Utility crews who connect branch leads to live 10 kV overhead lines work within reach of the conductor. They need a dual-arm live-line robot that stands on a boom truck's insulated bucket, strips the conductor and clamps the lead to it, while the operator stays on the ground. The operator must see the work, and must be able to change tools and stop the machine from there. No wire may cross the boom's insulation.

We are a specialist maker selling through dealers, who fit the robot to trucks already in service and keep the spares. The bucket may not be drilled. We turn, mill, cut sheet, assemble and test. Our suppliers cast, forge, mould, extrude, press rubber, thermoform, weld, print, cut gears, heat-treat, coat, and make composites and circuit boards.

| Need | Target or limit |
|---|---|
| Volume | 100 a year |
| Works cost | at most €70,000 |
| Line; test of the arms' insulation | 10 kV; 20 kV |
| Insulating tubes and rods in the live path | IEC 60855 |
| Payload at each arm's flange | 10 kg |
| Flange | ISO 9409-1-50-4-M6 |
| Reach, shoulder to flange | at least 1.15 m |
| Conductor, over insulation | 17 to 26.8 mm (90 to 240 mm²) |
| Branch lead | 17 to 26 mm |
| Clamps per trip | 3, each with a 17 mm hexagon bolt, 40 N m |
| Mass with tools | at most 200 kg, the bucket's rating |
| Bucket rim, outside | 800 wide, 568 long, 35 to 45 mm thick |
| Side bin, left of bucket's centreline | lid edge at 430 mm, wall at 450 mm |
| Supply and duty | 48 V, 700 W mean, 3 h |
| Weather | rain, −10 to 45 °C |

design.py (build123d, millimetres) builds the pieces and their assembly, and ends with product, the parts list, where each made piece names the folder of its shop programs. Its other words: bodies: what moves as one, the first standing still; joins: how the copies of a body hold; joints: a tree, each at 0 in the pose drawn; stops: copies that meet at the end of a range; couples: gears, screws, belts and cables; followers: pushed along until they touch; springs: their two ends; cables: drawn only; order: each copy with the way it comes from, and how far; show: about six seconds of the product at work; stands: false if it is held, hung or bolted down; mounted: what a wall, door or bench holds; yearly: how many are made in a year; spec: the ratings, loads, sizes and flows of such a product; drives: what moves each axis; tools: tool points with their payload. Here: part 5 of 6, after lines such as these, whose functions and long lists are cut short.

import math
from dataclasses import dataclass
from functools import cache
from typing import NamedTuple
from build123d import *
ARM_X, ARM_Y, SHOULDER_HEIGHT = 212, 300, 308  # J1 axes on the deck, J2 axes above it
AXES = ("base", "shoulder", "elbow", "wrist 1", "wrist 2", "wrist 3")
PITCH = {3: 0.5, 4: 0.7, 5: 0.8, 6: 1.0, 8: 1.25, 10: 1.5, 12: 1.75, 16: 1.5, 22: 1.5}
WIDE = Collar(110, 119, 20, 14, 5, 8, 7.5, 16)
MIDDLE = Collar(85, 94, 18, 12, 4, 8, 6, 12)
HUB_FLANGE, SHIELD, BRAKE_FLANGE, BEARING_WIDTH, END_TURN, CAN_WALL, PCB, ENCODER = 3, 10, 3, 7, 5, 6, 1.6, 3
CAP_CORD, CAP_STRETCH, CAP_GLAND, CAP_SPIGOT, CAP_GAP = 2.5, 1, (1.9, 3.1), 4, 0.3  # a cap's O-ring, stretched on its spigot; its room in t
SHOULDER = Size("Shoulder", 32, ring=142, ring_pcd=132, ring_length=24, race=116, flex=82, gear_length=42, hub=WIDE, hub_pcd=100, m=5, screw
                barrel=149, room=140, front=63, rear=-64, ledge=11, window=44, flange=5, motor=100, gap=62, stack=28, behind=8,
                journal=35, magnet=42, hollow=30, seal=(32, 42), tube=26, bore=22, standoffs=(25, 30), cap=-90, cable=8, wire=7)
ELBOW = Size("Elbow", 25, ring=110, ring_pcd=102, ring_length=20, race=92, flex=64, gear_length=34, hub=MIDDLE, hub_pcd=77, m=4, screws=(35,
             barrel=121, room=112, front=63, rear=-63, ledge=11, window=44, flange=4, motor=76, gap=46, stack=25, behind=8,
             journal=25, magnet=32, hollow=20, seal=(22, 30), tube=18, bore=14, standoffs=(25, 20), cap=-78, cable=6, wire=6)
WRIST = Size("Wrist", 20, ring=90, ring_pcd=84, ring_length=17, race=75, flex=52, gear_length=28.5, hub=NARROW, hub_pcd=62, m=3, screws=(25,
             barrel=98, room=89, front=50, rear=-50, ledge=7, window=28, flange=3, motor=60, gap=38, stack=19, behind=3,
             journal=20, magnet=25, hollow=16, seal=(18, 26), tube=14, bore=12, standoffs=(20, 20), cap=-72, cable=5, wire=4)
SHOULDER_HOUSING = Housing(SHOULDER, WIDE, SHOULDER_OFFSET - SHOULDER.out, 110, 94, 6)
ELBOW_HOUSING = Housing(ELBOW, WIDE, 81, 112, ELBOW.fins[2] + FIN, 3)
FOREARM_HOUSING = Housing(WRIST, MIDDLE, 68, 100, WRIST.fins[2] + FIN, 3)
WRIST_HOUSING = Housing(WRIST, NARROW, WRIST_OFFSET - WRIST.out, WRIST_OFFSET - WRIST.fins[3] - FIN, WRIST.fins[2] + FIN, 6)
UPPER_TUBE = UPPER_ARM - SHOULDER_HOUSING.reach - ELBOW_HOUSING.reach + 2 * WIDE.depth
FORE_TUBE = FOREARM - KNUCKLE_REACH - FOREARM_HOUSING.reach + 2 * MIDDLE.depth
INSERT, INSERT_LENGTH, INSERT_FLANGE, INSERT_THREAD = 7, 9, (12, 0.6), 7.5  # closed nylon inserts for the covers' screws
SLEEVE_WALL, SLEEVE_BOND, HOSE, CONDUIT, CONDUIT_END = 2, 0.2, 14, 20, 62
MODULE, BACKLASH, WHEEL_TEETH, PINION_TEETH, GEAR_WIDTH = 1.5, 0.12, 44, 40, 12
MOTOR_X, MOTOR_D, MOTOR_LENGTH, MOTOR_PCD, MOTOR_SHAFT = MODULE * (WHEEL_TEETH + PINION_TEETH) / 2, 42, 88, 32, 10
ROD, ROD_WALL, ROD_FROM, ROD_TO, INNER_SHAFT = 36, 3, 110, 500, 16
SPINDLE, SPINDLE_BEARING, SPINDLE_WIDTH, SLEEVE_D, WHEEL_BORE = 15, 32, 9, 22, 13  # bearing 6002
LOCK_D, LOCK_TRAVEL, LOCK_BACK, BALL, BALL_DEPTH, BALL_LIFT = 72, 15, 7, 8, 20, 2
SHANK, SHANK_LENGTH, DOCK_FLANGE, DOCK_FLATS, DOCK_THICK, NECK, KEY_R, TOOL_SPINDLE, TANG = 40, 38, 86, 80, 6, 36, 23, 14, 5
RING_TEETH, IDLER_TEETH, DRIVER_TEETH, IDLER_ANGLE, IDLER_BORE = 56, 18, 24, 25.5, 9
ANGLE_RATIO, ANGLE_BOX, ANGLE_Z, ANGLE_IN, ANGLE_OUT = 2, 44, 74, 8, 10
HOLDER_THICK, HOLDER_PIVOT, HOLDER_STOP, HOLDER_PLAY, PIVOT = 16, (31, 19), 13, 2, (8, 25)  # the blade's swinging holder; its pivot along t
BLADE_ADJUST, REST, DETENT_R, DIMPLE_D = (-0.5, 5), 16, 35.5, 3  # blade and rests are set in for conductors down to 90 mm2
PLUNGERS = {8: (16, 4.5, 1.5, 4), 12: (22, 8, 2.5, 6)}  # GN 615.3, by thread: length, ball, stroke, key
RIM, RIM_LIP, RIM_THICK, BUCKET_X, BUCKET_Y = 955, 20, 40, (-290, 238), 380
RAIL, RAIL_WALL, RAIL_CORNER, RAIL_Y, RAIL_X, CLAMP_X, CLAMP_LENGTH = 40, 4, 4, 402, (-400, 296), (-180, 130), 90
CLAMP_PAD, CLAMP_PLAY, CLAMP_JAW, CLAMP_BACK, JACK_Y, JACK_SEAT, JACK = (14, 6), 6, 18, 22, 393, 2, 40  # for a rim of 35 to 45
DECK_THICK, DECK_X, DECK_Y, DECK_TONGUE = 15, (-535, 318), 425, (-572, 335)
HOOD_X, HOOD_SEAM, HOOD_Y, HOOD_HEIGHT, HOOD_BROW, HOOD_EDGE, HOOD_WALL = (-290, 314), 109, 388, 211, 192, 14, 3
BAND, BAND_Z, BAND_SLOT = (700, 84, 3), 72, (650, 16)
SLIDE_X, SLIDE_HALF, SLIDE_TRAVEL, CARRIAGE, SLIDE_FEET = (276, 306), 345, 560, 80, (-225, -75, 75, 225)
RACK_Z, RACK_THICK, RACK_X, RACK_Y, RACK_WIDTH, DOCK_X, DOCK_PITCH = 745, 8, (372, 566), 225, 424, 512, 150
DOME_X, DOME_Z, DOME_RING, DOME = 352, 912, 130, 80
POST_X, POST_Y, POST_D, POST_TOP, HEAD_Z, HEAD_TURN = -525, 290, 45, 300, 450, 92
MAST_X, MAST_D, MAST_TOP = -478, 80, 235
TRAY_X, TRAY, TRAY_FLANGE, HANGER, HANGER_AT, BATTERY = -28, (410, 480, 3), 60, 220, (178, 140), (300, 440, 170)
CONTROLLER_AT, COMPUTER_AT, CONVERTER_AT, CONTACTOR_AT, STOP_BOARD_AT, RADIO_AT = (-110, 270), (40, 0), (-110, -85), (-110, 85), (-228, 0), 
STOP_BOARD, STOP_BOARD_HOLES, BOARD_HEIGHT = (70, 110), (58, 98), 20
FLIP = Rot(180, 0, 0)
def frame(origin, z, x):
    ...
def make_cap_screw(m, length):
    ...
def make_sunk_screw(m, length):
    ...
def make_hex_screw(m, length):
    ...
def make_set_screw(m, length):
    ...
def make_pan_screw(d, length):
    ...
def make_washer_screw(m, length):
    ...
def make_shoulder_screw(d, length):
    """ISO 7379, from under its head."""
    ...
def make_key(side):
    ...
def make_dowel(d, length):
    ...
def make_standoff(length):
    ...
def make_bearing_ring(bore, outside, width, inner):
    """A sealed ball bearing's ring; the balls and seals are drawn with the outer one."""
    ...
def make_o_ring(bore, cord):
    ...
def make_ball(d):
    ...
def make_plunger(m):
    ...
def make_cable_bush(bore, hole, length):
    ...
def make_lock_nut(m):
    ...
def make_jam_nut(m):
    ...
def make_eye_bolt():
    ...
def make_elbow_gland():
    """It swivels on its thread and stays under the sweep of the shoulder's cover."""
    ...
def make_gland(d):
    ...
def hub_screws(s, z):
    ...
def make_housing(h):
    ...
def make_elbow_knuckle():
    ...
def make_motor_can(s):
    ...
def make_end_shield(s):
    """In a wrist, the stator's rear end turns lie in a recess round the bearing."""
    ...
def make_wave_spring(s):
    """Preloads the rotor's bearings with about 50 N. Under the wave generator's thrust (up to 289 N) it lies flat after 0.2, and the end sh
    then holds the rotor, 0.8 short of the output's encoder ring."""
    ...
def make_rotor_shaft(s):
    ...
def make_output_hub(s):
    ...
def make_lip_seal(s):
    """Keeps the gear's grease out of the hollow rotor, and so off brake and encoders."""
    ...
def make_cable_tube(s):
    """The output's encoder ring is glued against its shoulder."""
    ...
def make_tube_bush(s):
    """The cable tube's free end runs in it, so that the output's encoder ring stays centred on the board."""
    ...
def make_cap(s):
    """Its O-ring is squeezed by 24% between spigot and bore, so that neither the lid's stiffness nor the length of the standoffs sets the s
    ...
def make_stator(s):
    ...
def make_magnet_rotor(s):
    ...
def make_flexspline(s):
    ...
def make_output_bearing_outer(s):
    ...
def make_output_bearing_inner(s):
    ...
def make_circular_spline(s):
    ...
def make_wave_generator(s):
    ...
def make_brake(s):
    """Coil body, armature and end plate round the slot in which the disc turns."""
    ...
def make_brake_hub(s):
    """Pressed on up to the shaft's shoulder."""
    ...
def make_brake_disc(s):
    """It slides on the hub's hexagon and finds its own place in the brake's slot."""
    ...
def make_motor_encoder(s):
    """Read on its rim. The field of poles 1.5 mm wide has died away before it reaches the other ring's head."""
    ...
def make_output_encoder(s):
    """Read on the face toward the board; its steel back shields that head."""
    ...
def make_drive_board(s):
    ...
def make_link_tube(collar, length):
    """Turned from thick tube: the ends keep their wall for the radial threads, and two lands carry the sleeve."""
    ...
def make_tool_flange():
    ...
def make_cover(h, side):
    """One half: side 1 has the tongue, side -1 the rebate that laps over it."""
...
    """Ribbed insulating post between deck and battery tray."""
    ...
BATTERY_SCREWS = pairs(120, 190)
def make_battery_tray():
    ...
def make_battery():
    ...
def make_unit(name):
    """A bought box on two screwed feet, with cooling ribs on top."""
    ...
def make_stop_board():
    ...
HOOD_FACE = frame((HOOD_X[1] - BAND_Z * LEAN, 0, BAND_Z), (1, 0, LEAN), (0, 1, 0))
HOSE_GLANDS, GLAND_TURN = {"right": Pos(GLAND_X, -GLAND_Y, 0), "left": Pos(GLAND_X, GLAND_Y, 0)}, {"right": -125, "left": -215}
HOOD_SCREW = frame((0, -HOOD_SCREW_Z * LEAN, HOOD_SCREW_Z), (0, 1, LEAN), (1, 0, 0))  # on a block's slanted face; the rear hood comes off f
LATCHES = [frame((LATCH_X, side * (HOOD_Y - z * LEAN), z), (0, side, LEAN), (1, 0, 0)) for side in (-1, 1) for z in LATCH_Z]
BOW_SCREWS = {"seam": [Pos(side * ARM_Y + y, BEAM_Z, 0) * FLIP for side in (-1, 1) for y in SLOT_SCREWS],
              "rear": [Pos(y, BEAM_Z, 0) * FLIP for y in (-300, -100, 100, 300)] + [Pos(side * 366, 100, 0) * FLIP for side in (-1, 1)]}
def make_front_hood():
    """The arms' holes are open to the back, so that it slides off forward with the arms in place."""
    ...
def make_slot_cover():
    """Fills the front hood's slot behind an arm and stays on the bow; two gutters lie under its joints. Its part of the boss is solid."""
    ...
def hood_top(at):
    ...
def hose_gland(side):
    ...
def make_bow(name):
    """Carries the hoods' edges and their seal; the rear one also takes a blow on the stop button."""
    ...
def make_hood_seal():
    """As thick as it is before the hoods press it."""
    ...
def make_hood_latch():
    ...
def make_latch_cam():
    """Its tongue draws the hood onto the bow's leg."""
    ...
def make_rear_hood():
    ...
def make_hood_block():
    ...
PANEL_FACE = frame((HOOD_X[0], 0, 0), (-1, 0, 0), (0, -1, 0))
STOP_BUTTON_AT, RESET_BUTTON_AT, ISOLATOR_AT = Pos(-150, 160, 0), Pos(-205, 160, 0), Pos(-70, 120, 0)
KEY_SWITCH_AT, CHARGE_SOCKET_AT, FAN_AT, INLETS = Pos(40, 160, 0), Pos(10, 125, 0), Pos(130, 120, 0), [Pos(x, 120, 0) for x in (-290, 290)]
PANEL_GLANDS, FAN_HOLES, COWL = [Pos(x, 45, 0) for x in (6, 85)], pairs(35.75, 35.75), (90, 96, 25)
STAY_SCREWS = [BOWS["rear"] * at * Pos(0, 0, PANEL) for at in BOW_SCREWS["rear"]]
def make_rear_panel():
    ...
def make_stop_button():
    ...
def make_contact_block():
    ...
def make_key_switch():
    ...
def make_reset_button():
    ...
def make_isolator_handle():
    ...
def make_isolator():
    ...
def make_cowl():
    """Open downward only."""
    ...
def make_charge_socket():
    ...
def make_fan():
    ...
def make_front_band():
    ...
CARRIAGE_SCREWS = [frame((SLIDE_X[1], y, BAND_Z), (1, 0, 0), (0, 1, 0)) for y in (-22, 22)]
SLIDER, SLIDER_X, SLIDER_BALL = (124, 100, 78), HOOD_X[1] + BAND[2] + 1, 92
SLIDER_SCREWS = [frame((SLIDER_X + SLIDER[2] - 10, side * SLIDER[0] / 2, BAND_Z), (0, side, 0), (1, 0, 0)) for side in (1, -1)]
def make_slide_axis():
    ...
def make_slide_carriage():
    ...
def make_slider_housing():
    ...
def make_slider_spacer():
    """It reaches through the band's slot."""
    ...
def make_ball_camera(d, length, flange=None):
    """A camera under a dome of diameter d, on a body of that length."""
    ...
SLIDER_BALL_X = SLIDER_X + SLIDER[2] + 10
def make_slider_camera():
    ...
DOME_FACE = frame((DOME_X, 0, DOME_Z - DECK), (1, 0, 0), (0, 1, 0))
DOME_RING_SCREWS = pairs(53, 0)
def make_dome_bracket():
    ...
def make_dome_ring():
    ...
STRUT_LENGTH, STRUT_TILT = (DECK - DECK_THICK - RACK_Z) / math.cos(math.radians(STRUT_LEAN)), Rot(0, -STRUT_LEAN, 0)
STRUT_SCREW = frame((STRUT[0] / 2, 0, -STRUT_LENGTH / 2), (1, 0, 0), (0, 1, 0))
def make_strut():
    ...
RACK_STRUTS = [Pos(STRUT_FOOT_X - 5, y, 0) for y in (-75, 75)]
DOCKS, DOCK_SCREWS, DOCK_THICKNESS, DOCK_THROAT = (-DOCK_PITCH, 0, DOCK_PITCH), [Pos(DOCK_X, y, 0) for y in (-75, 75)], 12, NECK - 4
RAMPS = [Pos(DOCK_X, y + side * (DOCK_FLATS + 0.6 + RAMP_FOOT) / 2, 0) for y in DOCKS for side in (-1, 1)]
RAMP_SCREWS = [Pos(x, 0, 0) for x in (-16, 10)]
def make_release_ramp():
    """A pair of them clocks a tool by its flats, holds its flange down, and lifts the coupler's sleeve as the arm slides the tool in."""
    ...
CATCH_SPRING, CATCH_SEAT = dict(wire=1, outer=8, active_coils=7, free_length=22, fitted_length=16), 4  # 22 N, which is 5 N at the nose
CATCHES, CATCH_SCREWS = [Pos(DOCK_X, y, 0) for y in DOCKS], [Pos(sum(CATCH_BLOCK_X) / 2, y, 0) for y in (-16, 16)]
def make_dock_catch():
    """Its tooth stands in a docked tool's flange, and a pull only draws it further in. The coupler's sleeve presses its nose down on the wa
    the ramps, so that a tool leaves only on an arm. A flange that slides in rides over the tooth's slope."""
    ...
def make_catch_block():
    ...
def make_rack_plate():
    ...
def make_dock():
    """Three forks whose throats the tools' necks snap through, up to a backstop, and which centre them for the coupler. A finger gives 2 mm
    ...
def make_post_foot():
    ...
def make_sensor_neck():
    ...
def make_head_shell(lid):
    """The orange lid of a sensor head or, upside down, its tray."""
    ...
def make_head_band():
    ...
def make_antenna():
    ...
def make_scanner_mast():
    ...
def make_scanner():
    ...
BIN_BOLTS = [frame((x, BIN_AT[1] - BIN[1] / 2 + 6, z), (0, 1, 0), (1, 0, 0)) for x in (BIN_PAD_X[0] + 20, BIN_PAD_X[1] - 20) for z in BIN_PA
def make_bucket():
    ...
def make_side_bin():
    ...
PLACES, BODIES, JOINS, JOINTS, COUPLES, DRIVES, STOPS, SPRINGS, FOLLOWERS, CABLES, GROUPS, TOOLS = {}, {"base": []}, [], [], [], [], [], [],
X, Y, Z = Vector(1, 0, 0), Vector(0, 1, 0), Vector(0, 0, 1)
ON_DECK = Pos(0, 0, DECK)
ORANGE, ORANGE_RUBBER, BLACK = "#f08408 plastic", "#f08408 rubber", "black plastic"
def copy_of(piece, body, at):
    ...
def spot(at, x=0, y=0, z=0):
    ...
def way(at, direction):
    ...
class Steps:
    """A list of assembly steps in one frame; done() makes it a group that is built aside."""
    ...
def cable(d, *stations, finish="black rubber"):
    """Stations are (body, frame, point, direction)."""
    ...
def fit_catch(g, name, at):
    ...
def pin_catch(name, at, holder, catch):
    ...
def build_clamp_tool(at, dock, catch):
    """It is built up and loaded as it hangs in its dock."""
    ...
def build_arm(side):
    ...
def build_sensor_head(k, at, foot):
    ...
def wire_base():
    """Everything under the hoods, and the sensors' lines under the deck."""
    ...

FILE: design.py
def build_base():
    g, below = Steps(ON_DECK), lambda places: [p * FLIP for p in lifted(places, -DECK_THICK)]
    deck = g.fit("Deck", "base")
    for name, at in RAILS.items():
        g.fit(f"{name.capitalize()} rail", "base", -Z, 10, at * Pos(0, 0, -DECK_THICK))
    g.screws("Cap screw M6x16", "base", below(lifted(RAIL_SCREWS, -RAIL_WALL)), RAIL + 16)
    g.screws("Eye bolt", "base", EYES, 20)
    for at in [arm * p for arm in ARMS.values() for p in PEDESTAL_PINS]:
        g.fit("Dowel 6x24", "base", Z, 20, at * Pos(0, 0, -DECK_THICK), join=(deck, "press"))
    for at in lifted(DECK_CABLES, -DECK_THICK):
        g.fit("Cable bush", "base", Z, 20, at, join=(deck, "glue"))
    for at in HANGERS:
        g.fit("Battery hanger", "base", -Z, 10, at * Pos(0, 0, -DECK_THICK - HANGER))
    for at in STRUTS:
        strut = at * Pos(-5, 0, -DECK_THICK) * STRUT_TILT
        g.fit("Rack strut", "base", -Z, 10, strut)
        g.screws("Cap screw M5x12", "base", [strut * STRUT_SCREW])
    g.screws("Cap screw M8x35", "base", HANGERS + STRUTS)

    t = Steps(ON_DECK * Pos(TRAY_X, 0, -DECK_THICK - HANGER - TRAY[2]))
    t.fit("Battery tray", "base")
    t.fit("Battery", "base", Z, 65, Pos(0, 0, TRAY[2]))
    t.screws("Cap screw M6x12", "base", [p * FLIP for p in BATTERY_SCREWS])
    g.put(t.done("battery"), -Z, 230)
    g.screws("Cap screw M8x25", "base", [p * FLIP for p in lifted(HANGERS, -DECK_THICK - HANGER - TRAY[2])])

    t = Steps(ON_DECK * DOME_FACE)
    t.fit("Dome bracket", "base", at=DOME_FACE.inverse())
    t.fit("Dome camera", "base", Z, 5, Pos(0, 0, 18))
    t.fit("Dome ring", "base", Z, 62)
    t.screws("Tapping screw 3.9x16", "base", lifted(DOME_RING_SCREWS, 6), 35)
    g.put(t.done("dome"), -Z, 10)
    g.screws("Tapping screw 3.9x30", "base", DOME_SCREWS)

    for name, piece in (("controller", "Arm controller"), ("computer", "Computer"), ("converter", "Converter"), ("contactor", "Contactor"), ("radio", "Radio"),
                        ("relay", "Safety relay"), ("resistor", "Braking resistor"), ("tool supply", "Tool supply")):
        for at in UNIT_PLACES[name]:
            g.fit(piece, "base", Z, 10, at)
            g.screws("Cap screw M5x12", "base", [at * p for p in lifted(UNITS[name][1], 3)])
    g.screws("Standoff M3x20", "base", BOARD_POSTS, 10)
    g.fit("Stop board", "base", Z, 5, Pos(*STOP_BOARD_AT, BOARD_HEIGHT))
    g.screws("Cap screw M3x8", "base", lifted(BOARD_POSTS, BOARD_HEIGHT + PCB))
    slider = Pos(0, SLIDE_TRAVEL / 2, 0)
    axis, carriage = copy_of("Camera axis", "base", ON_DECK), copy_of("Camera axis carriage", "camera slide", ON_DECK * slider)
    g.put([axis, carriage], Z, 15)
    g.screws("Cap screw M6x25", "base", below(SLIDE_SCREWS))
    JOINTS.append({"name": "camera slide", "type": "slide", "on": "base", "moves": "camera slide", "at": spot(ON_DECK * slider, SLIDE_X[1] - 15, 0, BAND_Z), "axis": [0, 1, 0], "range": [-SLIDE_TRAVEL, 0]})
    STOPS.extend({"joint": "camera slide", "at": end, "between": [carriage, axis]} for end in (0, -SLIDE_TRAVEL))
    DRIVES.append({"joint": "camera slide", "by": [axis, carriage], "rated": 60, "peak": 150, "speed": 250})

    t = Steps(ON_DECK * PANEL_FACE)
    t.fit("Rear panel", "base", at=PANEL_FACE.inverse())
    t.fit("Stop button", "base", Z, 18, STOP_BUTTON_AT)
    t.fit("Stop contacts", "base", -Z, 16, STOP_BUTTON_AT)
    t.fit("Reset button", "base", Z, 18, RESET_BUTTON_AT)
    t.fit("Key contacts", "base", -Z, 16, RESET_BUTTON_AT)
    t.fit("Isolator handle", "base", Z, 18, ISOLATOR_AT)
    t.fit("Isolator", "base", -Z, 16, ISOLATOR_AT)
    t.fit("Key switch", "base", Z, 18, KEY_SWITCH_AT)
    t.fit("Key contacts", "base", -Z, 16, KEY_SWITCH_AT)
    t.fit("Charge socket", "base", Z, 34, CHARGE_SOCKET_AT)
    t.fit("Socket nut", "base", -Z, 32, CHARGE_SOCKET_AT * Pos(0, 0, -PANEL) * FLIP)
    t.screws("Cable gland", "base", PANEL_GLANDS, 10)
    t.screws("Gland nut", "base", [at * FLIP for at in lifted(PANEL_GLANDS, -PANEL)], 8)
    t.fit("Fan", "base", -Z, 5, FAN_AT * Pos(0, 0, -PANEL))
    for vent, screw, grip in ((FAN_AT, "Cap screw M4x35", PANEL + 25), *[(at, "Cap screw M4x10", PANEL) for at in INLETS]):
        t.fit("Rain cowl", "base", Z, 5, vent)
        t.screws(screw, "base", [vent * at * FLIP for at in lifted(FAN_HOLES, -grip)])
    g.put(t.done("rear panel"), Z, 20)
    g.screws("Cap screw M5x12", "base", lifted(PANEL_SCREWS, PANEL))

    for name, at in BOWS.items():
        t = Steps(ON_DECK * at)
        bow = t.fit(f"{name.capitalize()} bow", "base")
        t.fit("Hood seal", "base", Y, 215, join=(bow, "glue"))
        g.put(t.done(f"{name} bow"), Z, 220)
        g.screws("Cap screw M5x25", "base", [at * p * Pos(0, 0, DECK_THICK) for p in BOW_FEET])
    g.screws("Cap screw M5x12", "base", STAY_SCREWS)
    for y in (-ARM_Y, ARM_Y):
        g.fit("Slot cover", "base", Z, 30, Pos(0, y - ARM_Y, 0))
    g.screws("Tapping screw 3.9x30", "base", [BOWS["seam"] * at for at in BOW_SCREWS["seam"]])
    for at in HOOD_BLOCKS["rear"]:
        g.fit("Hood block", "base", Z, 5, at)
    g.screws("Cap screw M5x25", "base", below([at * HOOD_BLOCK_SCREW for at in HOOD_BLOCKS["rear"]]))

    t = Steps(ON_DECK)
    t.fit("Rear hood", "base")
    t.screws("Hood latch", "base", LATCHES, 14)
    for at in LATCHES:
        t.fit("Latch cam", "base", Vector(way(at, -Z)), 12, at)
    g.put(t.done("rear hood"), path=[[-15, 0, 0], [0, 0, 220]])
    g.screws("Nylon screw M4x12", "base", [at * HOOD_SCREW * Pos(0, 0, HOOD_WALL) for at in HOOD_BLOCKS["rear"]])

    for side in ARMS:
        g.put(build_arm(side), Z, 230)
        g.screws("Cap screw M6x30", "base", below([ARMS[side] * p for p in PEDESTAL_SCREWS]))

    t = Steps(ON_DECK)
    hood = t.fit("Front hood", "base")
    for at in HOOD_BLOCKS["front"]:
        t.fit("Hood block", "base", -Z, 40, at, join=(hood, "glue"))
    t.fit("Front band", "base", X, 5, HOOD_FACE, join=(hood, "glue"))
    t.screws("Elbow gland", "base", [hose_gland(side) for side in ARMS], 10)
    t.screws("Gland nut", "base", [hood_top(at) * Pos(0, 0, -HOOD_WALL) * FLIP for at in HOSE_GLANDS.values()], 8)
    g.put(t.done("front hood"), X, 215)
    g.screws("Cap screw M5x25", "base", below([at * HOOD_BLOCK_SCREW for at in HOOD_BLOCKS["front"]]))
    g.fit("Slider spacer", "camera slide", X, 15, slider)
    g.fit("Slider housing", "camera slide", X, 5, slider)
    g.screws("Cap screw M4x25", "camera slide", [slider * p * Pos(0, 0, SLIDER_X + 4 - SLIDE_X[1]) for p in CARRIAGE_SCREWS], 100)
    g.fit("Slider camera", "camera slide", X, 55, slider * frame((SLIDER_BALL_X, 0, BAND_Z), X, Y))
    g.screws("Cap screw M4x16", "camera slide", [slider * p * Pos(0, 0, -8) for p in SLIDER_SCREWS], 26)
    cable(4, *[("camera slide", ON_DECK * slider, (x, 0, BAND_Z), (1, 0, 0)) for x in (SLIDE_X[1], SLIDER_BALL_X - 60)])

    for k, at in enumerate(POSTS_AT, 1):
        foot = g.fit("Post foot", "base", Z, 5, at)
        g.screws("Cap screw M5x20", "base", [at * p for p in lifted(FOOT_SCREWS, 8)], 85)
        g.put(build_sensor_head(k, ON_DECK * at, foot), Z, 45)
    g.fit("Scanner mast", "base", Z, 5, MAST_AT)
    g.screws("Cap screw M5x25", "base", below([MAST_AT * p for p in MAST_SCREWS]))
    g.fit("Laser scanner", "base", Z, 5, MAST_AT * Pos(0, 0, MAST_TOP))
    g.screws("Cap screw M5x16", "base", [MAST_AT * p for p in lifted(MAST_SCREWS, MAST_TOP + 5)])

    docks, catches = {}, {}
    for y in (-RACK_Y, RACK_Y):
        g.at = Pos(0, y, RACK_Z)
        g.fit("Rack plate", "base", -Z, 5)
        g.screws("Cap screw M8x30", "base", [p * FLIP for p in lifted(RACK_STRUTS, -RACK_THICK)])
        for ramp in RAMPS:
            g.fit("Release ramp", "base", Z, 5, ramp)
        g.screws("Countersunk screw M5x16", "base", [ramp * p * FLIP for ramp in RAMPS for p in lifted(RAMP_SCREWS, -RACK_THICK)])
        for at in CATCHES:
            catches[y + at.position.Y] = fit_catch(g, f"dock catch {len(catches) + 1}", at)
        docks[y] = g.fit("Dock", "base", -Z, 5, Pos(0, 0, -RACK_THICK))
        g.screws("Washer screw M5x20", "base", [p * FLIP for p in lifted(DOCK_SCREWS, -RACK_THICK - DOCK_THICKNESS)])
    for rack, y in ((-RACK_Y, DOCK_PITCH), (RACK_Y, -DOCK_PITCH), (RACK_Y, 0)):
        g.steps += build_clamp_tool(Pos(DOCK_X, rack + y, RACK_Z + DOCK_THICK) * FLIP, docks[rack], catches[rack + y][-1])
    for catch in catches.values():
        g.steps += pin_catch(*catch)
    wire_base()
    robot = g.done("robot")

    g = Steps(Location())
    g.fit("Bucket", "base")
    g.put(robot, Z, 480)
    for at in CLAMPS:
        g.fit("Rim clamp", "base", Vector(way(at, Y)), 48, Pos(0, 0, RIM) * at)
        for p in CLAMP_SCREWS:
            g.fit("Cap screw M8x35", "base", at=ON_DECK * at * p, path=[[0, 0, 37], [200 * v for v in way(at, Y)]])
    under = -RIM_THICK - CLAMP_PAD[1]
    for k, at in enumerate(lifted(CLAMPS, RIM), 1):
        g.fit("Rim pad", "base", X, CLAMP_LENGTH + 5, at * Pos(0, JACK_Y - RAIL_Y, under))
        for n, jack in enumerate(JACKS, 1):
            t = Steps(at * jack)
            t.fit("Hex screw M8x40", "base", at=Pos(0, 0, under + JACK_SEAT - JACK) * FLIP)
            t.fit("Jam nut M8", "base", Z, 35, Pos(0, 0, under - CLAMP_PLAY - CLAMP_JAW) * FLIP)
            g.put(t.done(f"jack screw {k}.{n}"), -Z, 30)
    g.fit("Side bin", "base", Y, 10)
    g.screws("Washer screw M8x70", "base", BIN_BOLTS)
    return GROUPS + g.steps


ORDER = build_base()


def copies(piece, shape):
    return [at * shape for at in PLACES[piece]]


if __name__ == "__main__":
    assembly = Compound(children=[
        *copies("Shoulder housing", make_housing(SHOULDER_HOUSING)),  # Shoulder housing
        *copies("Elbow housing", make_housing(ELBOW_HOUSING)),  # Elbow housing
        *copies("Forearm housing", make_housing(FOREARM_HOUSING)),  # Forearm housing
        *copies("Wrist joint housing", make_housing(WRIST_HOUSING)),  # Wrist joint housing
        *copies("Elbow knuckle", make_elbow_knuckle()),  # Elbow knuckle
        *copies("Shoulder motor can", make_motor_can(SHOULDER)),  # Shoulder motor can
        *copies("Shoulder end shield", make_end_shield(SHOULDER)),  # Shoulder end shield
        *copies("Shoulder rotor shaft", make_rotor_shaft(SHOULDER)),  # Shoulder rotor shaft
        *copies("Shoulder output hub", make_output_hub(SHOULDER)),  # Shoulder output hub
        *copies("Shoulder cable tube", make_cable_tube(SHOULDER)),  # Shoulder cable tube
        *copies("Shoulder cap", make_cap(SHOULDER)),  # Shoulder cap
        *copies("Shoulder flexspline", make_flexspline(SHOULDER)),  # Shoulder flexspline
        *copies("Shoulder circular spline", make_circular_spline(SHOULDER)),  # Shoulder circular spline
        *copies("Shoulder wave generator", make_wave_generator(SHOULDER)),  # Shoulder wave generator
        *copies("Shoulder output bearing outer ring", make_output_bearing_outer(SHOULDER)),  # Shoulder output bearing outer ring
        *copies("Shoulder output bearing inner ring", make_output_bearing_inner(SHOULDER)),  # Shoulder output bearing inner ring
        *copies("Shoulder stator", make_stator(SHOULDER)),  # Shoulder stator
        *copies("Shoulder magnet rotor", make_magnet_rotor(SHOULDER)),  # Shoulder magnet rotor
        *copies("Shoulder brake", make_brake(SHOULDER)),  # Shoulder brake
        *copies("Shoulder brake disc", make_brake_disc(SHOULDER)),  # Shoulder brake disc
        *copies("Shoulder brake hub", make_brake_hub(SHOULDER)),  # Shoulder brake hub
        *copies("Shoulder motor encoder ring", make_motor_encoder(SHOULDER)),  # Shoulder motor encoder ring
        *copies("Shoulder output encoder ring", make_output_encoder(SHOULDER)),  # Shoulder output encoder ring
        *copies("Shoulder drive board", make_drive_board(SHOULDER)),  # Shoulder drive board
        *copies("Shoulder bearing inner ring", make_bearing_ring(SHOULDER.journal, SHOULDER.bearing, BEARING_WIDTH, True)),  # Shoulder bearing inner ring
        *copies("Shoulder bearing outer ring", make_bearing_ring(SHOULDER.journal, SHOULDER.bearing, BEARING_WIDTH, False)),  # Shoulder bearing outer ring
        *copies("Shoulder O-ring", make_o_ring(SHOULDER.spigot - CAP_STRETCH, CAP_CORD)),  # Shoulder O-ring
        *copies("Shoulder wave spring", make_wave_spring(SHOULDER)),  # Shoulder wave spring
        *copies("Shoulder lip seal", make_lip_seal(SHOULDER)),  # Shoulder lip seal
        *copies("Shoulder tube bush", make_tube_bush(SHOULDER)),  # Shoulder tube bush
        *copies("Shoulder lead bush", make_cable_bush(SHOULDER.wire + 0.2, SHOULDER.wire + 2, SHIELD)),  # Shoulder lead bush
        *copies("Elbow motor can", make_motor_can(ELBOW)),  # Elbow motor can
        *copies("Elbow end shield", make_end_shield(ELBOW)),  # Elbow end shield
        *copies("Elbow rotor shaft", make_rotor_shaft(ELBOW)),  # Elbow rotor shaft
        *copies("Elbow output hub", make_output_hub(ELBOW)),  # Elbow output hub
        *copies("Elbow cable tube", make_cable_tube(ELBOW)),  # Elbow cable tube
        *copies("Elbow cap", make_cap(ELBOW)),  # Elbow cap
        *copies("Elbow flexspline", make_flexspline(ELBOW)),  # Elbow flexspline
        *copies("Elbow circular spline", make_circular_spline(ELBOW)),  # Elbow circular spline
        *copies("Elbow wave generator", make_wave_generator(ELBOW)),  # Elbow wave generator
        *copies("Elbow output bearing outer ring", make_output_bearing_outer(ELBOW)),  # Elbow output bearing outer ring
        *copies("Elbow output bearing inner ring", make_output_bearing_inner(ELBOW)),  # Elbow output bearing inner ring
        *copies("Elbow stator", make_stator(ELBOW)),  # Elbow stator
        *copies("Elbow magnet rotor", make_magnet_rotor(ELBOW)),  # Elbow magnet rotor
        *copies("Elbow brake", make_brake(ELBOW)),  # Elbow brake
        *copies("Elbow brake disc", make_brake_disc(ELBOW)),  # Elbow brake disc
        *copies("Elbow brake hub", make_brake_hub(ELBOW)),  # Elbow brake hub
        *copies("Elbow motor encoder ring", make_motor_encoder(ELBOW)),  # Elbow motor encoder ring
        *copies("Elbow output encoder ring", make_output_encoder(ELBOW)),  # Elbow output encoder ring
        *copies("Elbow drive board", make_drive_board(ELBOW)),  # Elbow drive board
        *copies("Elbow bearing inner ring", make_bearing_ring(ELBOW.journal, ELBOW.bearing, BEARING_WIDTH, True)),  # Elbow bearing inner ring
        *copies("Elbow bearing outer ring", make_bearing_ring(ELBOW.journal, ELBOW.bearing, BEARING_WIDTH, False)),  # Elbow bearing outer ring
        *copies("Elbow O-ring", make_o_ring(ELBOW.spigot - CAP_STRETCH, CAP_CORD)),  # Elbow O-ring
        *copies("Elbow wave spring", make_wave_spring(ELBOW)),  # Elbow wave spring
        *copies("Elbow lip seal", make_lip_seal(ELBOW)),  # Elbow lip seal
        *copies("Elbow tube bush", make_tube_bush(ELBOW)),  # Elbow tube bush
        *copies("Elbow lead bush", make_cable_bush(ELBOW.wire + 0.2, ELBOW.wire + 2, SHIELD)),  # Elbow lead bush
        *copies("Wrist motor can", make_motor_can(WRIST)),  # Wrist motor can
        *copies("Wrist end shield", make_end_shield(WRIST)),  # Wrist end shield
        *copies("Wrist rotor shaft", make_rotor_shaft(WRIST)),  # Wrist rotor shaft
        *copies("Wrist output hub", make_output_hub(WRIST)),  # Wrist output hub
        *copies("Wrist cable tube", make_cable_tube(WRIST)),  # Wrist cable tube
        *copies("Wrist cap", make_cap(WRIST)),  # Wrist cap
        *copies("Wrist flexspline", make_flexspline(WRIST)),  # Wrist flexspline
        *copies("Wrist circular spline", make_circular_spline(WRIST)),  # Wrist circular spline
        *copies("Wrist wave generator", make_wave_generator(WRIST)),  # Wrist wave generator
        *copies("Wrist output bearing outer ring", make_output_bearing_outer(WRIST)),  # Wrist output bearing outer ring
        *copies("Wrist output bearing inner ring", make_output_bearing_inner(WRIST)),  # Wrist output bearing inner ring
        *copies("Wrist stator", make_stator(WRIST)),  # Wrist stator
        *copies("Wrist magnet rotor", make_magnet_rotor(WRIST)),  # Wrist magnet rotor
        *copies("Wrist brake", make_brake(WRIST)),  # Wrist brake
        *copies("Wrist brake disc", make_brake_disc(WRIST)),  # Wrist brake disc
        *copies("Wrist brake hub", make_brake_hub(WRIST)),  # Wrist brake hub
        *copies("Wrist motor encoder ring", make_motor_encoder(WRIST)),  # Wrist motor encoder ring
        *copies("Wrist output encoder ring", make_output_encoder(WRIST)),  # Wrist output encoder ring
        *copies("Wrist drive board", make_drive_board(WRIST)),  # Wrist drive board
        *copies("Wrist bearing inner ring", make_bearing_ring(WRIST.journal, WRIST.bearing, BEARING_WIDTH, True)),  # Wrist bearing inner ring
        *copies("Wrist bearing outer ring", make_bearing_ring(WRIST.journal, WRIST.bearing, BEARING_WIDTH, False)),  # Wrist bearing outer ring
        *copies("Wrist O-ring", make_o_ring(WRIST.spigot - CAP_STRETCH, CAP_CORD)),  # Wrist O-ring
        *copies("Wrist wave spring", make_wave_spring(WRIST)),  # Wrist wave spring
        *copies("Wrist lip seal", make_lip_seal(WRIST)),  # Wrist lip seal
        *copies("Wrist tube bush", make_tube_bush(WRIST)),  # Wrist tube bush
        *copies("Wrist lead bush", make_cable_bush(WRIST.wire + 0.2, WRIST.wire + 2, SHIELD - WRIST.recess)),  # Wrist lead bush
        *copies("Upper arm tube", make_link_tube(WIDE, UPPER_TUBE)),  # Upper arm tube
        *copies("Upper arm sleeve", make_sleeve(WIDE, UPPER_TUBE)),  # Upper arm sleeve
        *copies("Upper arm conduit", make_conduit(WIDE, UPPER_TUBE)),  # Upper arm conduit
        *copies("Forearm tube", make_link_tube(MIDDLE, FORE_TUBE)),  # Forearm tube
        *copies("Forearm sleeve", make_sleeve(MIDDLE, FORE_TUBE)),  # Forearm sleeve
        *copies("Forearm conduit", make_conduit(MIDDLE, FORE_TUBE)),  # Forearm conduit
        *copies("Shoulder cover A", make_cover(SHOULDER_HOUSING, 1)),  # Shoulder cover A
        *copies("Shoulder cover B", make_cover(SHOULDER_HOUSING, -1)),  # Shoulder cover B
        *copies("Elbow cover A", make_cover(ELBOW_HOUSING, 1)),  # Elbow cover A
        *copies("Elbow cover B", make_cover(ELBOW_HOUSING, -1)),  # Elbow cover B
        *copies("Knuckle cover A", make_cover(None, 1)),  # Knuckle cover A
        *copies("Knuckle cover B", make_cover(None, -1)),  # Knuckle cover B
        *copies("Forearm cover A", make_cover(FOREARM_HOUSING, 1)),  # Forearm cover A
        *copies("Forearm cover B", make_cover(FOREARM_HOUSING, -1)),  # Forearm cover B
        *copies("Wrist cover A", make_cover(WRIST_HOUSING, 1)),  # Wrist cover A
        *copies("Wrist cover B", make_cover(WRIST_HOUSING, -1)),  # Wrist cover B
        *copies("Cover insert", make_cover_insert()),  # Cover insert
        *copies("Base boot", make_base_boot()),  # Base boot
        *copies("Shoulder boot", make_shoulder_boot()),  # Shoulder boot
        *copies("Elbow boot", make_boot(ELBOW)),  # Elbow boot
        *copies("Wrist boot", make_wrist_boot()),  # Wrist boot
        *copies("Flange boot", make_flange_boot()),  # Flange boot
        *copies("Elbow mouth ring", make_mouth_ring(ELBOW)),  # Elbow mouth ring
        *copies("Wrist mouth ring", make_mouth_ring(WRIST)),  # Wrist mouth ring
        *copies("Tool flange", make_tool_flange()),  # Tool flange
        *copies("Wrist pad", make_wrist_pad()),  # Wrist pad
        *copies("Pad mat", make_pad_mat()),  # Pad mat
        *copies("Drive floor", make_drive_floor()),  # Drive floor
        *copies("Gear case", make_gear_case()),  # Gear case
        *copies("Drive wheel", make_spur_gear(WHEEL_TEETH, WHEEL_BORE)),  # Drive wheel
        *copies("Drive pinion", make_spur_gear(PINION_TEETH, MOTOR_SHAFT)),  # Drive pinion
        *copies("Rod socket", make_rod_socket()),  # Rod socket
        *copies("Drive spindle", make_drive_spindle()),  # Drive spindle
        *copies("Drive end", make_drive_end()),  # Drive end
        *copies("Drive dog", make_drive_dog()),  # Drive dog
        *copies("Dog spring", make_spring(DOG_SPRING)),  # Dog spring
        *copies("Inner shaft", make_bar(INNER_SHAFT, DRIVE_END_SOCKET[1] - SPINDLE_SOCKET[0])),  # Inner shaft
        *copies("Insulating rod", make_bar(ROD, ROD_TO - ROD_FROM, ROD_WALL)),  # Insulating rod
        *copies("Wrist housing A", make_wrist_housing(1)),  # Wrist housing A
        *copies("Wrist housing B", make_wrist_housing(-1)),  # Wrist housing B
        *copies("Coupler", make_coupler()),  # Coupler
        *copies("Lock sleeve", make_lock_sleeve()),  # Lock sleeve
        *copies("Lock spring", make_spring(LOCK_SPRING)),  # Lock spring
        *copies("Lock ball", make_ball(BALL)),  # Lock ball

        *copies("Circlip", make_circlip()),  # Circlip
        *copies("Rod bearing inner ring", make_bearing_ring(SPINDLE, SPINDLE_BEARING, SPINDLE_WIDTH, True)),  # Rod bearing inner ring
        *copies("Rod bearing outer ring", make_bearing_ring(SPINDLE, SPINDLE_BEARING, SPINDLE_WIDTH, False)),  # Rod bearing outer ring
        *copies("Tool gearmotor", make_gearmotor()),  # Tool gearmotor
        *copies("Tool gearmotor shaft", make_gearmotor_shaft()),  # Tool gearmotor shaft
        *copies("Wrist camera", make_wrist_camera()),  # Wrist camera
        *copies("Hose gland", make_gland(HOSE)),  # Hose gland
        *copies("Gripper stem", make_tool_stem("gripper")),  # Gripper stem
        *copies("Stripper stem", make_tool_stem("stripper")),  # Stripper stem
        *copies("Clamp tool stem", make_tool_stem("stripper")),  # Clamp tool stem
        *copies("Lead screw", make_tool_spindle("gripper")),  # Lead screw
        *copies("Stripper spindle", make_tool_spindle("stripper")),  # Stripper spindle
        *copies("Clamp tool spindle", make_tool_spindle("stripper")),  # Clamp tool spindle
        *copies("Guide bar", make_guide_bar()),  # Guide bar
        *copies("Fixed jaw", make_jaw(True)),  # Fixed jaw
        *copies("Moving jaw", make_jaw(False)),  # Moving jaw
        *copies("Angle gearbox", make_angle_gearbox()),  # Angle gearbox
        *copies("Angle gearbox input", make_gearbox_input()),  # Angle gearbox input
        *copies("Angle gearbox output", make_gearbox_output()),  # Angle gearbox output
        *copies("Stripper frame", make_stripper_frame()),  # Stripper frame
        *copies("Stripper lid", make_stripper_lid()),  # Stripper lid
        *copies("Stripper pinion", make_spur_gear(DRIVER_TEETH, ANGLE_OUT)),  # Stripper pinion
        *copies("Stripper idler", make_spur_gear(IDLER_TEETH, IDLER_BORE)),  # Stripper idler
        *copies("Idler bush", make_idler_bush()),  # Idler bush
        *copies("Key 2x10", make_key(2)),  # Key 2x10
        *copies("Key 3x10", make_key(3)),  # Key 3x10
        *copies("Key 5x10", make_key(5)),  # Key 5x10
        *copies("Washer screw M5x20", make_washer_screw(5, 20)),  # Washer screw M5x20
        *copies("Washer screw M6x16", make_washer_screw(6, 16)),  # Washer screw M6x16
        *copies("Washer screw M8x70", make_washer_screw(8, 70)),  # Washer screw M8x70
        *copies("Slotted wheel", make_slotted_wheel()),  # Slotted wheel
        *copies("Cutter head", make_cutter_head()),  # Cutter head
        *copies("Blade", make_blade()),  # Blade
        *copies("Blade holder", make_blade_holder()),  # Blade holder
        *copies("Blade spring", make_spring(BLADE_SPRING)),  # Blade spring
        *copies("Shoulder screw 8x25", make_shoulder_screw(*PIVOT)),  # Shoulder screw 8x25
        *copies("Cutter cover", make_cutter_cover()),  # Cutter cover
        *copies("Wire guide", make_wire_guide()),  # Wire guide
        *copies("Spring plunger M8", make_plunger(8)),  # Spring plunger M8
        *copies("Spring plunger M12", make_plunger(12)),  # Spring plunger M12
        *copies("Wheel detent", make_detent()),  # Wheel detent
        *copies("Wheel detent ball", make_ball(PLUNGERS[8][1])),  # Wheel detent ball
        *copies("Seal screw M3x8", make_cap_screw(3, 8)),  # Seal screw M3x8
        *copies("Cable bush", make_cable_bush(16, CABLE_HOLE, DECK_THICK)),  # Cable bush
        *copies("Clamp gearbox", make_clamp_gearbox()),  # Clamp gearbox
        *copies("Clamp gearbox input", make_gearbox_input()),  # Clamp gearbox input
        *copies("Clamp gearbox output", make_clamp_socket()),  # Clamp gearbox output
        *copies("Clamp cradle", make_clamp_cradle()),  # Clamp cradle
        *copies("Bail", make_bail()),  # Bail
        *copies("Line clamp", make_line_clamp()),  # Line clamp
        *copies("Deck", make_deck()),  # Deck
        *copies("Pedestal", make_pedestal()),  # Pedestal
        *copies("Right rail", make_rail("right")),  # Right rail
        *copies("Left rail", make_rail("left")),  # Left rail
        *copies("Front rail", make_rail("front")),  # Front rail
        *copies("Rim clamp", make_rim_clamp()),  # Rim clamp
        *copies("Rim pad", make_rim_pad()),  # Rim pad
        *copies("Eye bolt", make_eye_bolt()),  # Eye bolt
        *copies("Battery hanger", make_hanger()),  # Battery hanger
        *copies("Battery tray", make_battery_tray()),  # Battery tray
        *copies("Battery", make_battery()),  # Battery
        *copies("Arm controller", make_unit("controller")),  # Arm controller
        *copies("Computer", make_unit("computer")),  # Computer
        *copies("Converter", make_unit("converter")),  # Converter
        *copies("Contactor", make_unit("contactor")),  # Contactor
        *copies("Safety relay", make_unit("relay")),  # Safety relay
        *copies("Braking resistor", make_unit("resistor")),  # Braking resistor
        *copies("Tool supply", make_unit("tool supply")),  # Tool supply
        *copies("Radio", make_unit("radio")),  # Radio
        *copies("Stop board", make_stop_board()),  # Stop board
        *copies("Front hood", make_front_hood()),  # Front hood
        *copies("Rear hood", make_rear_hood()),  # Rear hood
        *copies("Hood block", make_hood_block()),  # Hood block
        *copies("Seam bow", make_bow("seam")),  # Seam bow
        *copies("Rear bow", make_bow("rear")),  # Rear bow
        *copies("Hood seal", make_hood_seal()),  # Hood seal
        *copies("Slot cover", make_slot_cover()),  # Slot cover
        *copies("Hood latch", make_hood_latch()),  # Hood latch
        *copies("Latch cam", make_latch_cam()),  # Latch cam
        *copies("Elbow gland", make_elbow_gland()),  # Elbow gland
        *copies("Front band", make_front_band()),  # Front band
        *copies("Rear panel", make_rear_panel()),  # Rear panel
        *copies("Stop button", make_stop_button()),  # Stop button
        *copies("Stop contacts", make_contact_block()),  # Stop contacts
        *copies("Gland nut", make_lock_nut(16)),  # Gland nut
        *copies("Cable gland", make_gland(5)),  # Cable gland
        *copies("Key switch", make_key_switch()),  # Key switch
        *copies("Key contacts", make_contact_block()),  # Key contacts
        *copies("Reset button", make_reset_button()),  # Reset button
        *copies("Isolator handle", make_isolator_handle()),  # Isolator handle
        *copies("Isolator", make_isolator()),  # Isolator
        *copies("Rain cowl", make_cowl()),  # Rain cowl
        *copies("Charge socket", make_charge_socket()),  # Charge socket
        *copies("Socket nut", make_lock_nut(22)),  # Socket nut
        *copies("Fan", make_fan()),  # Fan
        *copies("Camera axis", make_slide_axis()),  # Camera axis
        *copies("Camera axis carriage", make_slide_carriage()),  # Camera axis carriage
        *copies("Slider housing", make_slider_housing()),  # Slider housing
        *copies("Slider spacer", make_slider_spacer()),  # Slider spacer
        *copies("Slider camera", make_slider_camera()),  # Slider camera
        *copies("Dome bracket", make_dome_bracket()),  # Dome bracket
        *copies("Dome ring", make_dome_ring()),  # Dome ring
        *copies("Dome camera", make_ball_camera(DOME, 18, DOME + 6)),  # Dome camera
        *copies("Rack strut", make_strut()),  # Rack strut
        *copies("Rack plate", make_rack_plate()),  # Rack plate
        *copies("Release ramp", make_release_ramp()),  # Release ramp
        *copies("Dock", make_dock()),  # Dock
        *copies("Dock catch", make_dock_catch()),  # Dock catch
        *copies("Catch block", make_catch_block()),  # Catch block
        *copies("Catch spring", make_spring(CATCH_SPRING)),  # Catch spring
        *copies("Post foot", make_post_foot()),  # Post foot
        *copies("Sensor post", make_bar(POST_D, POST_TOP - 30, 3)),  # Sensor post
        *copies("Sensor neck", make_sensor_neck()),  # Sensor neck
        *copies("Sensor tray", make_head_shell(False)),  # Sensor tray
        *copies("Sensor lid", make_head_shell(True)),  # Sensor lid
        *copies("Sensor band", make_head_band()),  # Sensor band
        *copies("Positioning antenna", make_antenna()),  # Positioning antenna
        *copies("Scanner mast", make_scanner_mast()),  # Scanner mast
        *copies("Laser scanner", make_scanner()),  # Laser scanner
        *copies("Bucket", make_bucket()),  # Bucket
        *copies("Side bin", make_side_bin()),  # Side bin
        *copies("Cap screw M3x8", make_cap_screw(3, 8)),  # Cap screw M3x8
        *copies("Cap screw M3x20", make_cap_screw(3, 20)),  # Cap screw M3x20
        *copies("Cap screw M3x25", make_cap_screw(3, 25)),  # Cap screw M3x25
        *copies("Cap screw M3x30", make_cap_screw(3, 30)),  # Cap screw M3x30
        *copies("Cap screw M4x10", make_cap_screw(4, 10)),  # Cap screw M4x10
        *copies("Cap screw M4x16", make_cap_screw(4, 16)),  # Cap screw M4x16
        *copies("Cap screw M4x25", make_cap_screw(4, 25)),  # Cap screw M4x25
        *copies("Cap screw M4x35", make_cap_screw(4, 35)),  # Cap screw M4x35
        *copies("Cap screw M4x50", make_cap_screw(4, 50)),  # Cap screw M4x50
        *copies("Cap screw M5x12", make_cap_screw(5, 12)),  # Cap screw M5x12
        *copies("Cap screw M5x16", make_cap_screw(5, 16)),  # Cap screw M5x16
        *copies("Cap screw M5x20", make_cap_screw(5, 20)),  # Cap screw M5x20
        *copies("Cap screw M5x25", make_cap_screw(5, 25)),  # Cap screw M5x25
        *copies("Cap screw M5x40", make_cap_screw(5, 40)),  # Cap screw M5x40
        *copies("Cap screw M5x50", make_cap_screw(5, 50)),  # Cap screw M5x50
        *copies("Cap screw M6x12", make_cap_screw(6, 12)),  # Cap screw M6x12
        *copies("Cap screw M6x16", make_cap_screw(6, 16)),  # Cap screw M6x16
        *copies("Cap screw M6x25", make_cap_screw(6, 25)),  # Cap screw M6x25
        *copies("Cap screw M6x30", make_cap_screw(6, 30)),  # Cap screw M6x30
        *copies("Cap screw M8x25", make_cap_screw(8, 25)),  # Cap screw M8x25
        *copies("Cap screw M8x30", make_cap_screw(8, 30)),  # Cap screw M8x30
        *copies("Cap screw M8x35", make_cap_screw(8, 35)),  # Cap screw M8x35
        *copies("Hex screw M8x40", make_hex_screw(8, JACK)),  # Hex screw M8x40
        *copies("Countersunk screw M4x12", make_sunk_screw(4, 12)),  # Countersunk screw M4x12
        *copies("Countersunk screw M4x16", make_sunk_screw(4, 16)),  # Countersunk screw M4x16
        *copies("Countersunk screw M4x25", make_sunk_screw(4, 25)),  # Countersunk screw M4x25
        *copies("Countersunk screw M5x12", make_sunk_screw(5, 12)),  # Countersunk screw M5x12
        *copies("Countersunk screw M5x16", make_sunk_screw(5, 16)),  # Countersunk screw M5x16
        *copies("Set screw M8x16", make_set_screw(8, REST)),  # Set screw M8x16
        *copies("Jam nut M8", make_jam_nut(8)),  # Jam nut M8
        *copies("Dowel 3x10", make_dowel(3, 10)),  # Dowel 3x10
        *copies("Dowel 4x20", make_dowel(4, 20)),  # Dowel 4x20
        *copies("Dowel 6x16", make_dowel(6, 16)),  # Dowel 6x16
        *copies("Dowel 6x24", make_dowel(6, 24)),  # Dowel 6x24
        *copies("Dowel 6x30", make_dowel(6, 30)),  # Dowel 6x30
        *copies("Nylon screw M4x8", make_pan_screw(4, 8)),  # Nylon screw M4x8
        *copies("Nylon screw M4x10", make_pan_screw(4, 10)),  # Nylon screw M4x10
        *copies("Nylon screw M4x12", make_pan_screw(4, 12)),  # Nylon screw M4x12
        *copies("Standoff M3x20", make_standoff(20)),  # Standoff M3x20
        *copies("Standoff M3x25", make_standoff(25)),  # Standoff M3x25
        *copies("Standoff M3x30", make_standoff(30)),  # Standoff M3x30
        *copies("Tapping screw 3.9x16", make_pan_screw(3.9, 16)),  # Tapping screw 3.9x16
        *copies("Tapping screw 3.9x30", make_pan_screw(3.9, 30)),  # Tapping screw 3.9x30
        *copies("Tapping screw 3.9x45", make_pan_screw(3.9, 45)),  # Tapping screw 3.9x45
    ])

ALUMINIUM, HARD_ALUMINIUM, SHEET, CASTING = "aluminium 6061-T6", "aluminium 7075-T6", "aluminium 5052-H32", "aluminium A356"
SHAFT_STEEL, GEAR_STEEL, STAINLESS, BRONZE, ACETAL = "alloy steel 42CrMo4", "steel C45", "stainless steel 420", "phosphor bronze", "acetal (POM)"  # 420 as sold quenched and tempered, yield 600 MPa
EPDM = "rubber EPDM"  # the grade for insulating blankets
LAMINATE = "phenolic laminate"
EPOXY_GLASS = "FR4"  # for what bridges the way from the line to the arm


def made(folder, material, finish, **words):
    return {"folder": folder, "material": material, "finish": finish, **words}


def bought(name, grams, finish, **words):
    return {"bought": name, "grams": grams, "finish": finish, **words}


def male(m, z0, z1):
    return [{"male": True, "d": m, "pitch": PITCH[m], "from": [0, 0, z0], "to": [0, 0, z1]}]


def female(m, places, depth):
    return [{"male": False, "d": m, "pitch": PITCH[m], "from": spot(at), "to": spot(at, z=-depth)} for at in places]


def arm_at(side, *angles):
    return {f"{side} {axis}": angle for axis, angle in zip(AXES, angles)}


product = {
    "name": "Dual-arm live-line power maintenance robot",
    "yearly": 100,
    "pieces": {
        "Shoulder housing": made("shoulder_housing", CASTING, "light grey paint"),
        "Elbow housing": made("elbow_housing", CASTING, "light grey paint"),
        "Forearm housing": made("forearm_housing", CASTING, "light grey paint"),
        "Wrist joint housing": made("wrist_joint_housing", CASTING, "light grey paint"),
        "Elbow knuckle": made("elbow_knuckle", CASTING, "light grey paint"),
        "Shoulder motor can": made("shoulder_motor_can", ALUMINIUM, "aluminium"),
        "Shoulder end shield": made("shoulder_end_shield", ALUMINIUM, "aluminium"),
        "Shoulder rotor shaft": made("shoulder_rotor_shaft", SHAFT_STEEL, "steel"),
        "Shoulder output hub": made("shoulder_output_hub", HARD_ALUMINIUM, "aluminium"),
        "Shoulder cable tube": made("shoulder_cable_tube", ALUMINIUM, "aluminium"),
        "Shoulder cap": made("shoulder_cap", "PBT-GF30", "#2f8f8a plastic"),
        "Shoulder flexspline": bought("strain wave gear SHG-32-120, hat type", 330, "steel"),
        "Shoulder circular spline": bought("strain wave gear SHG-32-120, hat type", 620, "blackened steel"),
        "Shoulder wave generator": bought("strain wave gear SHG-32-120, hat type", 270, "steel"),
        "Shoulder output bearing outer ring": bought("crossed roller bearing of SHG-32, 142 mm, with lip seal", 900, "steel"),
        "Shoulder output bearing inner ring": bought("crossed roller bearing of SHG-32, 142 mm, with lip seal", 850, "steel", threads=female(SHOULDER.m, hub_screws(SHOULDER, SHOULDER.seat + SHOULDER.ring_length + 1), 9)),
        "Shoulder stator": bought("frameless servo motor 48 V 790 W, 3.1 N m, 100 x 28, with thermistor", 1050, "copper"),
        "Shoulder magnet rotor": bought("frameless servo motor 48 V 790 W, 3.1 N m, 100 x 28, with thermistor", 260, "blackened steel"),
        "Shoulder brake": bought("spring-applied holding brake 48 V 10 W, 4 N m", 480, "zinc steel"),
        "Shoulder brake disc": bought("spring-applied holding brake 48 V 10 W, 4 N m", 40, "blackened steel"),
        "Shoulder brake hub": bought("hexagon hub of the 4 N m holding brake, bore 34", 30, "steel", material="steel C45"),
        "Shoulder motor encoder ring": bought("multipole nonius encoder ring on a steel hub, motor side, bore 34", 12, "blackened steel"),
        "Shoulder output encoder ring": bought("multipole nonius encoder disc on a steel back, absolute, output side, bore 26", 9, "blackened steel"),
        "Shoulder drive board": made("shoulder_drive_board", "FR4", "green"),
        "Shoulder bearing inner ring": bought("ball bearing 6807-2RS, 35 x 47 x 7", 10, "steel"),
        "Shoulder bearing outer ring": bought("ball bearing 6807-2RS, 35 x 47 x 7", 19, "steel"),
        "Shoulder O-ring": {"bought": "ORING 138x2.5"},
        "Shoulder wave spring": bought("wave spring for a 47 mm bearing, strip 2.1 x 0.5, 2.9 mm free, 45 N at 0.7 mm", 1.1, "steel", material="spring steel", flexible=True),
        "Shoulder lip seal": bought("radial shaft seal 32 x 42 x 4, NBR", 3, "black rubber", material="rubber NBR"),
        "Shoulder tube bush": bought("flanged polymer plain bush 26 x 28 x 4", 0.5, "dark grey plastic", material="PA6"),
        "Shoulder lead bush": bought("nylon cable bush 7.2 x 8.9 x 10", 0.2, "white plastic", material="PA6"),
        "Elbow motor can": made("elbow_motor_can", ALUMINIUM, "aluminium"),
        "Elbow end shield": made("elbow_end_shield", ALUMINIUM, "aluminium"),
        "Elbow rotor shaft": made("elbow_rotor_shaft", SHAFT_STEEL, "steel"),
        "Elbow output hub": made("elbow_output_hub", HARD_ALUMINIUM, "aluminium"),
        "Elbow cable tube": made("elbow_cable_tube", ALUMINIUM, "aluminium"),
        "Elbow cap": made("elbow_cap", "PBT-GF30", "#2f8f8a plastic"),
        "Elbow flexspline": bought("strain wave gear SHG-25-120, hat type", 150, "steel"),
        "Elbow circular spline": bought("strain wave gear SHG-25-120, hat type", 270, "blackened steel"),
        "Elbow wave generator": bought("strain wave gear SHG-25-120, hat type", 120, "steel"),
        "Elbow output bearing outer ring": bought("crossed roller bearing of SHG-25, 110 mm, with lip seal", 400, "steel"),
        "Elbow output bearing inner ring": bought("crossed roller bearing of SHG-25, 110 mm, with lip seal", 370, "steel", threads=female(ELBOW.m, hub_screws(ELBOW, ELBOW.seat + ELBOW.ring_length + 1), 9)),
        "Elbow stator": bought("frameless servo motor 48 V 590 W, 1.55 N m, 76 x 25, with thermistor", 540, "copper"),
        "Elbow magnet rotor": bought("frameless servo motor 48 V 590 W, 1.55 N m, 76 x 25, with thermistor", 125, "blackened steel"),
        "Elbow brake": bought("spring-applied holding brake 48 V 10 W, 2 N m", 240, "zinc steel"),
        "Elbow brake disc": bought("spring-applied holding brake 48 V 10 W, 2 N m", 20, "blackened steel"),
        "Elbow brake hub": bought("hexagon hub of the 2 N m holding brake, bore 24", 20, "steel", material="steel C45"),
        "Elbow motor encoder ring": bought("multipole nonius encoder ring on a steel hub, motor side, bore 24", 12, "blackened steel"),
        "Elbow output encoder ring": bought("multipole nonius encoder disc on a steel back, absolute, output side, bore 18", 9, "blackened steel"),
        "Elbow drive board": made("elbow_drive_board", "FR4", "green"),
        "Elbow bearing inner ring": {"bought": "BEARING 6805"},
        "Elbow bearing outer ring": {"bought": "BEARING 6805"},
        "Elbow O-ring": {"bought": "ORING 110x2.5"},
        "Elbow wave spring": bought("wave spring for a 37 mm bearing, strip 2.1 x 0.5, 1.9 mm free, 53 N at 0.7 mm", 0.9, "steel", material="spring steel", flexible=True),
        "Elbow lip seal": bought("radial shaft seal 22 x 30 x 4, NBR", 3, "black rubber", material="rubber NBR"),
        "Elbow tube bush": bought("flanged polymer plain bush 18 x 20 x 4", 0.5, "dark grey plastic", material="PA6"),
        "Elbow lead bush": bought("nylon cable bush 6.2 x 7.9 x 10", 0.2, "white plastic", material="PA6"),
        "Wrist motor can": made("wrist_motor_can", ALUMINIUM, "aluminium"),
        "Wrist end shield": made("wrist_end_shield", ALUMINIUM, "aluminium"),
        "Wrist rotor shaft": made("wrist_rotor_shaft", SHAFT_STEEL, "steel"),
        "Wrist output hub": made("wrist_output_hub", HARD_ALUMINIUM, "aluminium"),
        "Wrist cable tube": made("wrist_cable_tube", ALUMINIUM, "aluminium"),
        "Wrist cap": made("wrist_cap", "PBT-GF30", "#2f8f8a plastic"),
        "Wrist flexspline": bought("strain wave gear SHG-20-120, hat type", 90, "steel"),
        "Wrist circular spline": bought("strain wave gear SHG-20-120, hat type", 135, "blackened steel"),
        "Wrist wave generator": bought("strain wave gear SHG-20-120, hat type", 75, "steel"),
        "Wrist output bearing outer ring": bought("crossed roller bearing of SHG-20, 90 mm, with lip seal", 225, "steel"),
        "Wrist output bearing inner ring": bought("crossed roller bearing of SHG-20, 90 mm, with lip seal", 195, "steel", threads=female(WRIST.m, hub_screws(WRIST, WRIST.seat + WRIST.ring_length + 1), 9)),
        "Wrist stator": bought("frameless servo motor 48 V 240 W, 0.64 N m, 60 x 19, with thermistor", 240, "copper"),
        "Wrist magnet rotor": bought("frameless servo motor 48 V 240 W, 0.64 N m, 60 x 19, with thermistor", 75, "blackened steel"),
        "Wrist brake": bought("spring-applied holding brake 48 V 10 W, 0.8 N m", 110, "zinc steel"),
        "Wrist brake disc": bought("spring-applied holding brake 48 V 10 W, 0.8 N m", 12, "blackened steel"),
        "Wrist brake hub": bought("hexagon hub of the 0.8 N m holding brake, bore 19", 13, "steel", material="steel C45"),
        "Wrist motor encoder ring": bought("multipole nonius encoder ring on a steel hub, motor side, bore 19", 12, "blackened steel"),
        "Wrist output encoder ring": bought("multipole nonius encoder disc on a steel back, absolute, output side, bore 14", 9, "blackened steel"),
        "Wrist drive board": made("wrist_drive_board", "FR4", "green"),
        "Wrist bearing inner ring": {"bought": "BEARING 6804"},
        "Wrist bearing outer ring": {"bought": "BEARING 6804"},
        "Wrist O-ring": {"bought": "ORING 87x2.5"},
        "Wrist wave spring": bought("wave spring for a 32 mm bearing, strip 2.1 x 0.5, 1.5 mm free, 56 N at 0.7 mm", 0.8, "steel", material="spring steel", flexible=True),
        "Wrist lip seal": bought("radial shaft seal 18 x 26 x 4, NBR", 3, "black rubber", material="rubber NBR"),
        "Wrist tube bush": bought("flanged polymer plain bush 14 x 16 x 4", 0.5, "dark grey plastic", material="PA6"),
        "Wrist lead bush": bought("nylon cable bush 4.2 x 5.9 x 6", 0.1, "white plastic", material="PA6"),
        "Upper arm tube": made("upper_arm_tube", ALUMINIUM, "aluminium"),
        "Upper arm sleeve": made("upper_arm_sleeve", "ASA", ORANGE),
        "Upper arm conduit": made("upper_arm_conduit", "ASA", ORANGE),
        "Forearm tube": made("forearm_tube", ALUMINIUM, "aluminium"),
        "Forearm sleeve": made("forearm_sleeve", "ASA", ORANGE),
        "Forearm conduit": made("forearm_conduit", "ASA", ORANGE),
        "Shoulder cover A": made("shoulder_cover_a", "ASA", ORANGE),
        "Shoulder cover B": made("shoulder_cover_b", "ASA", ORANGE),
        "Elbow cover A": made("elbow_cover_a", "ASA", ORANGE),
        "Elbow cover B": made("elbow_cover_b", "ASA", ORANGE),
        "Knuckle cover A": made("knuckle_cover_a", "ASA", ORANGE),
        "Knuckle cover B": made("knuckle_cover_b", "ASA", ORANGE),
        "Forearm cover A": made("forearm_cover_a", "ASA", ORANGE),
        "Forearm cover B": made("forearm_cover_b", "ASA", ORANGE),
        "Wrist cover A": made("wrist_cover_a", "ASA", ORANGE),
        "Wrist cover B": made("wrist_cover_b", "ASA", ORANGE),
        "Cover insert": bought("flanged nylon insert M4, 7 x 9, closed end", 0.4, "white plastic", material="PA6", threads=female(4, [Pos(0, 0, INSERT_FLANGE[1])], INSERT_THREAD)),
        "Base boot": made("base_boot", EPDM, ORANGE_RUBBER),
        "Shoulder boot": made("shoulder_boot", EPDM, ORANGE_RUBBER),
        "Elbow boot": made("elbow_boot", EPDM, ORANGE_RUBBER),
        "Wrist boot": made("wrist_boot", EPDM, ORANGE_RUBBER),
        "Flange boot": made("flange_boot", EPDM, ORANGE_RUBBER),
        "Elbow mouth ring": made("elbow_mouth_ring", EPDM, ORANGE_RUBBER),
        "Wrist mouth ring": made("wrist_mouth_ring", EPDM, ORANGE_RUBBER),
        "Tool flange": made("tool_flange", ALUMINIUM, "aluminium"),
        "Wrist pad": made("wrist_pad", LAMINATE, ORANGE),
        "Pad mat": made("pad_mat", EPDM, "red rubber"),
        "Drive floor": made("drive_floor", SHEET, "black paint"),
        "Gear case": made("gear_case", ALUMINIUM, "aluminium"),
        "Drive wheel": made("drive_wheel", GEAR_STEEL, "steel"),
        "Drive pinion": made("drive_pinion", GEAR_STEEL, "steel"),
        "Rod socket": made("rod_socket", ALUMINIUM, "aluminium"),
        "Drive spindle": made("drive_spindle", STAINLESS, "steel"),
        "Drive end": made("drive_end", STAINLESS, "steel"),
        "Drive dog": made("drive_dog", STAINLESS, "steel"),
        "Dog spring": made("dog_spring", "stainless steel 304", "steel"),
        "Inner shaft": made("inner_shaft", EPOXY_GLASS, "#c9c27a plastic"),
        "Insulating rod": made("insulating_rod", EPOXY_GLASS, "#a01428 plastic"),
        "Wrist housing A": made("wrist_housing_a", "ASA", BLACK),
        "Wrist housing B": made("wrist_housing_b", "ASA", BLACK),
        "Coupler": made("coupler", ALUMINIUM, "aluminium"),
        "Lock sleeve": made("lock_sleeve", HARD_ALUMINIUM, "aluminium"),
        "Lock spring": made("lock_spring", "stainless steel 304", "steel"),
        "Lock ball": {"bought": "BALL 8"},
        "Circlip": bought("circlip DIN 471 52 x 2, stainless", 11, "steel", material="stainless spring steel 301"),
        "Rod bearing inner ring": {"bought": "BEARING 6002"},
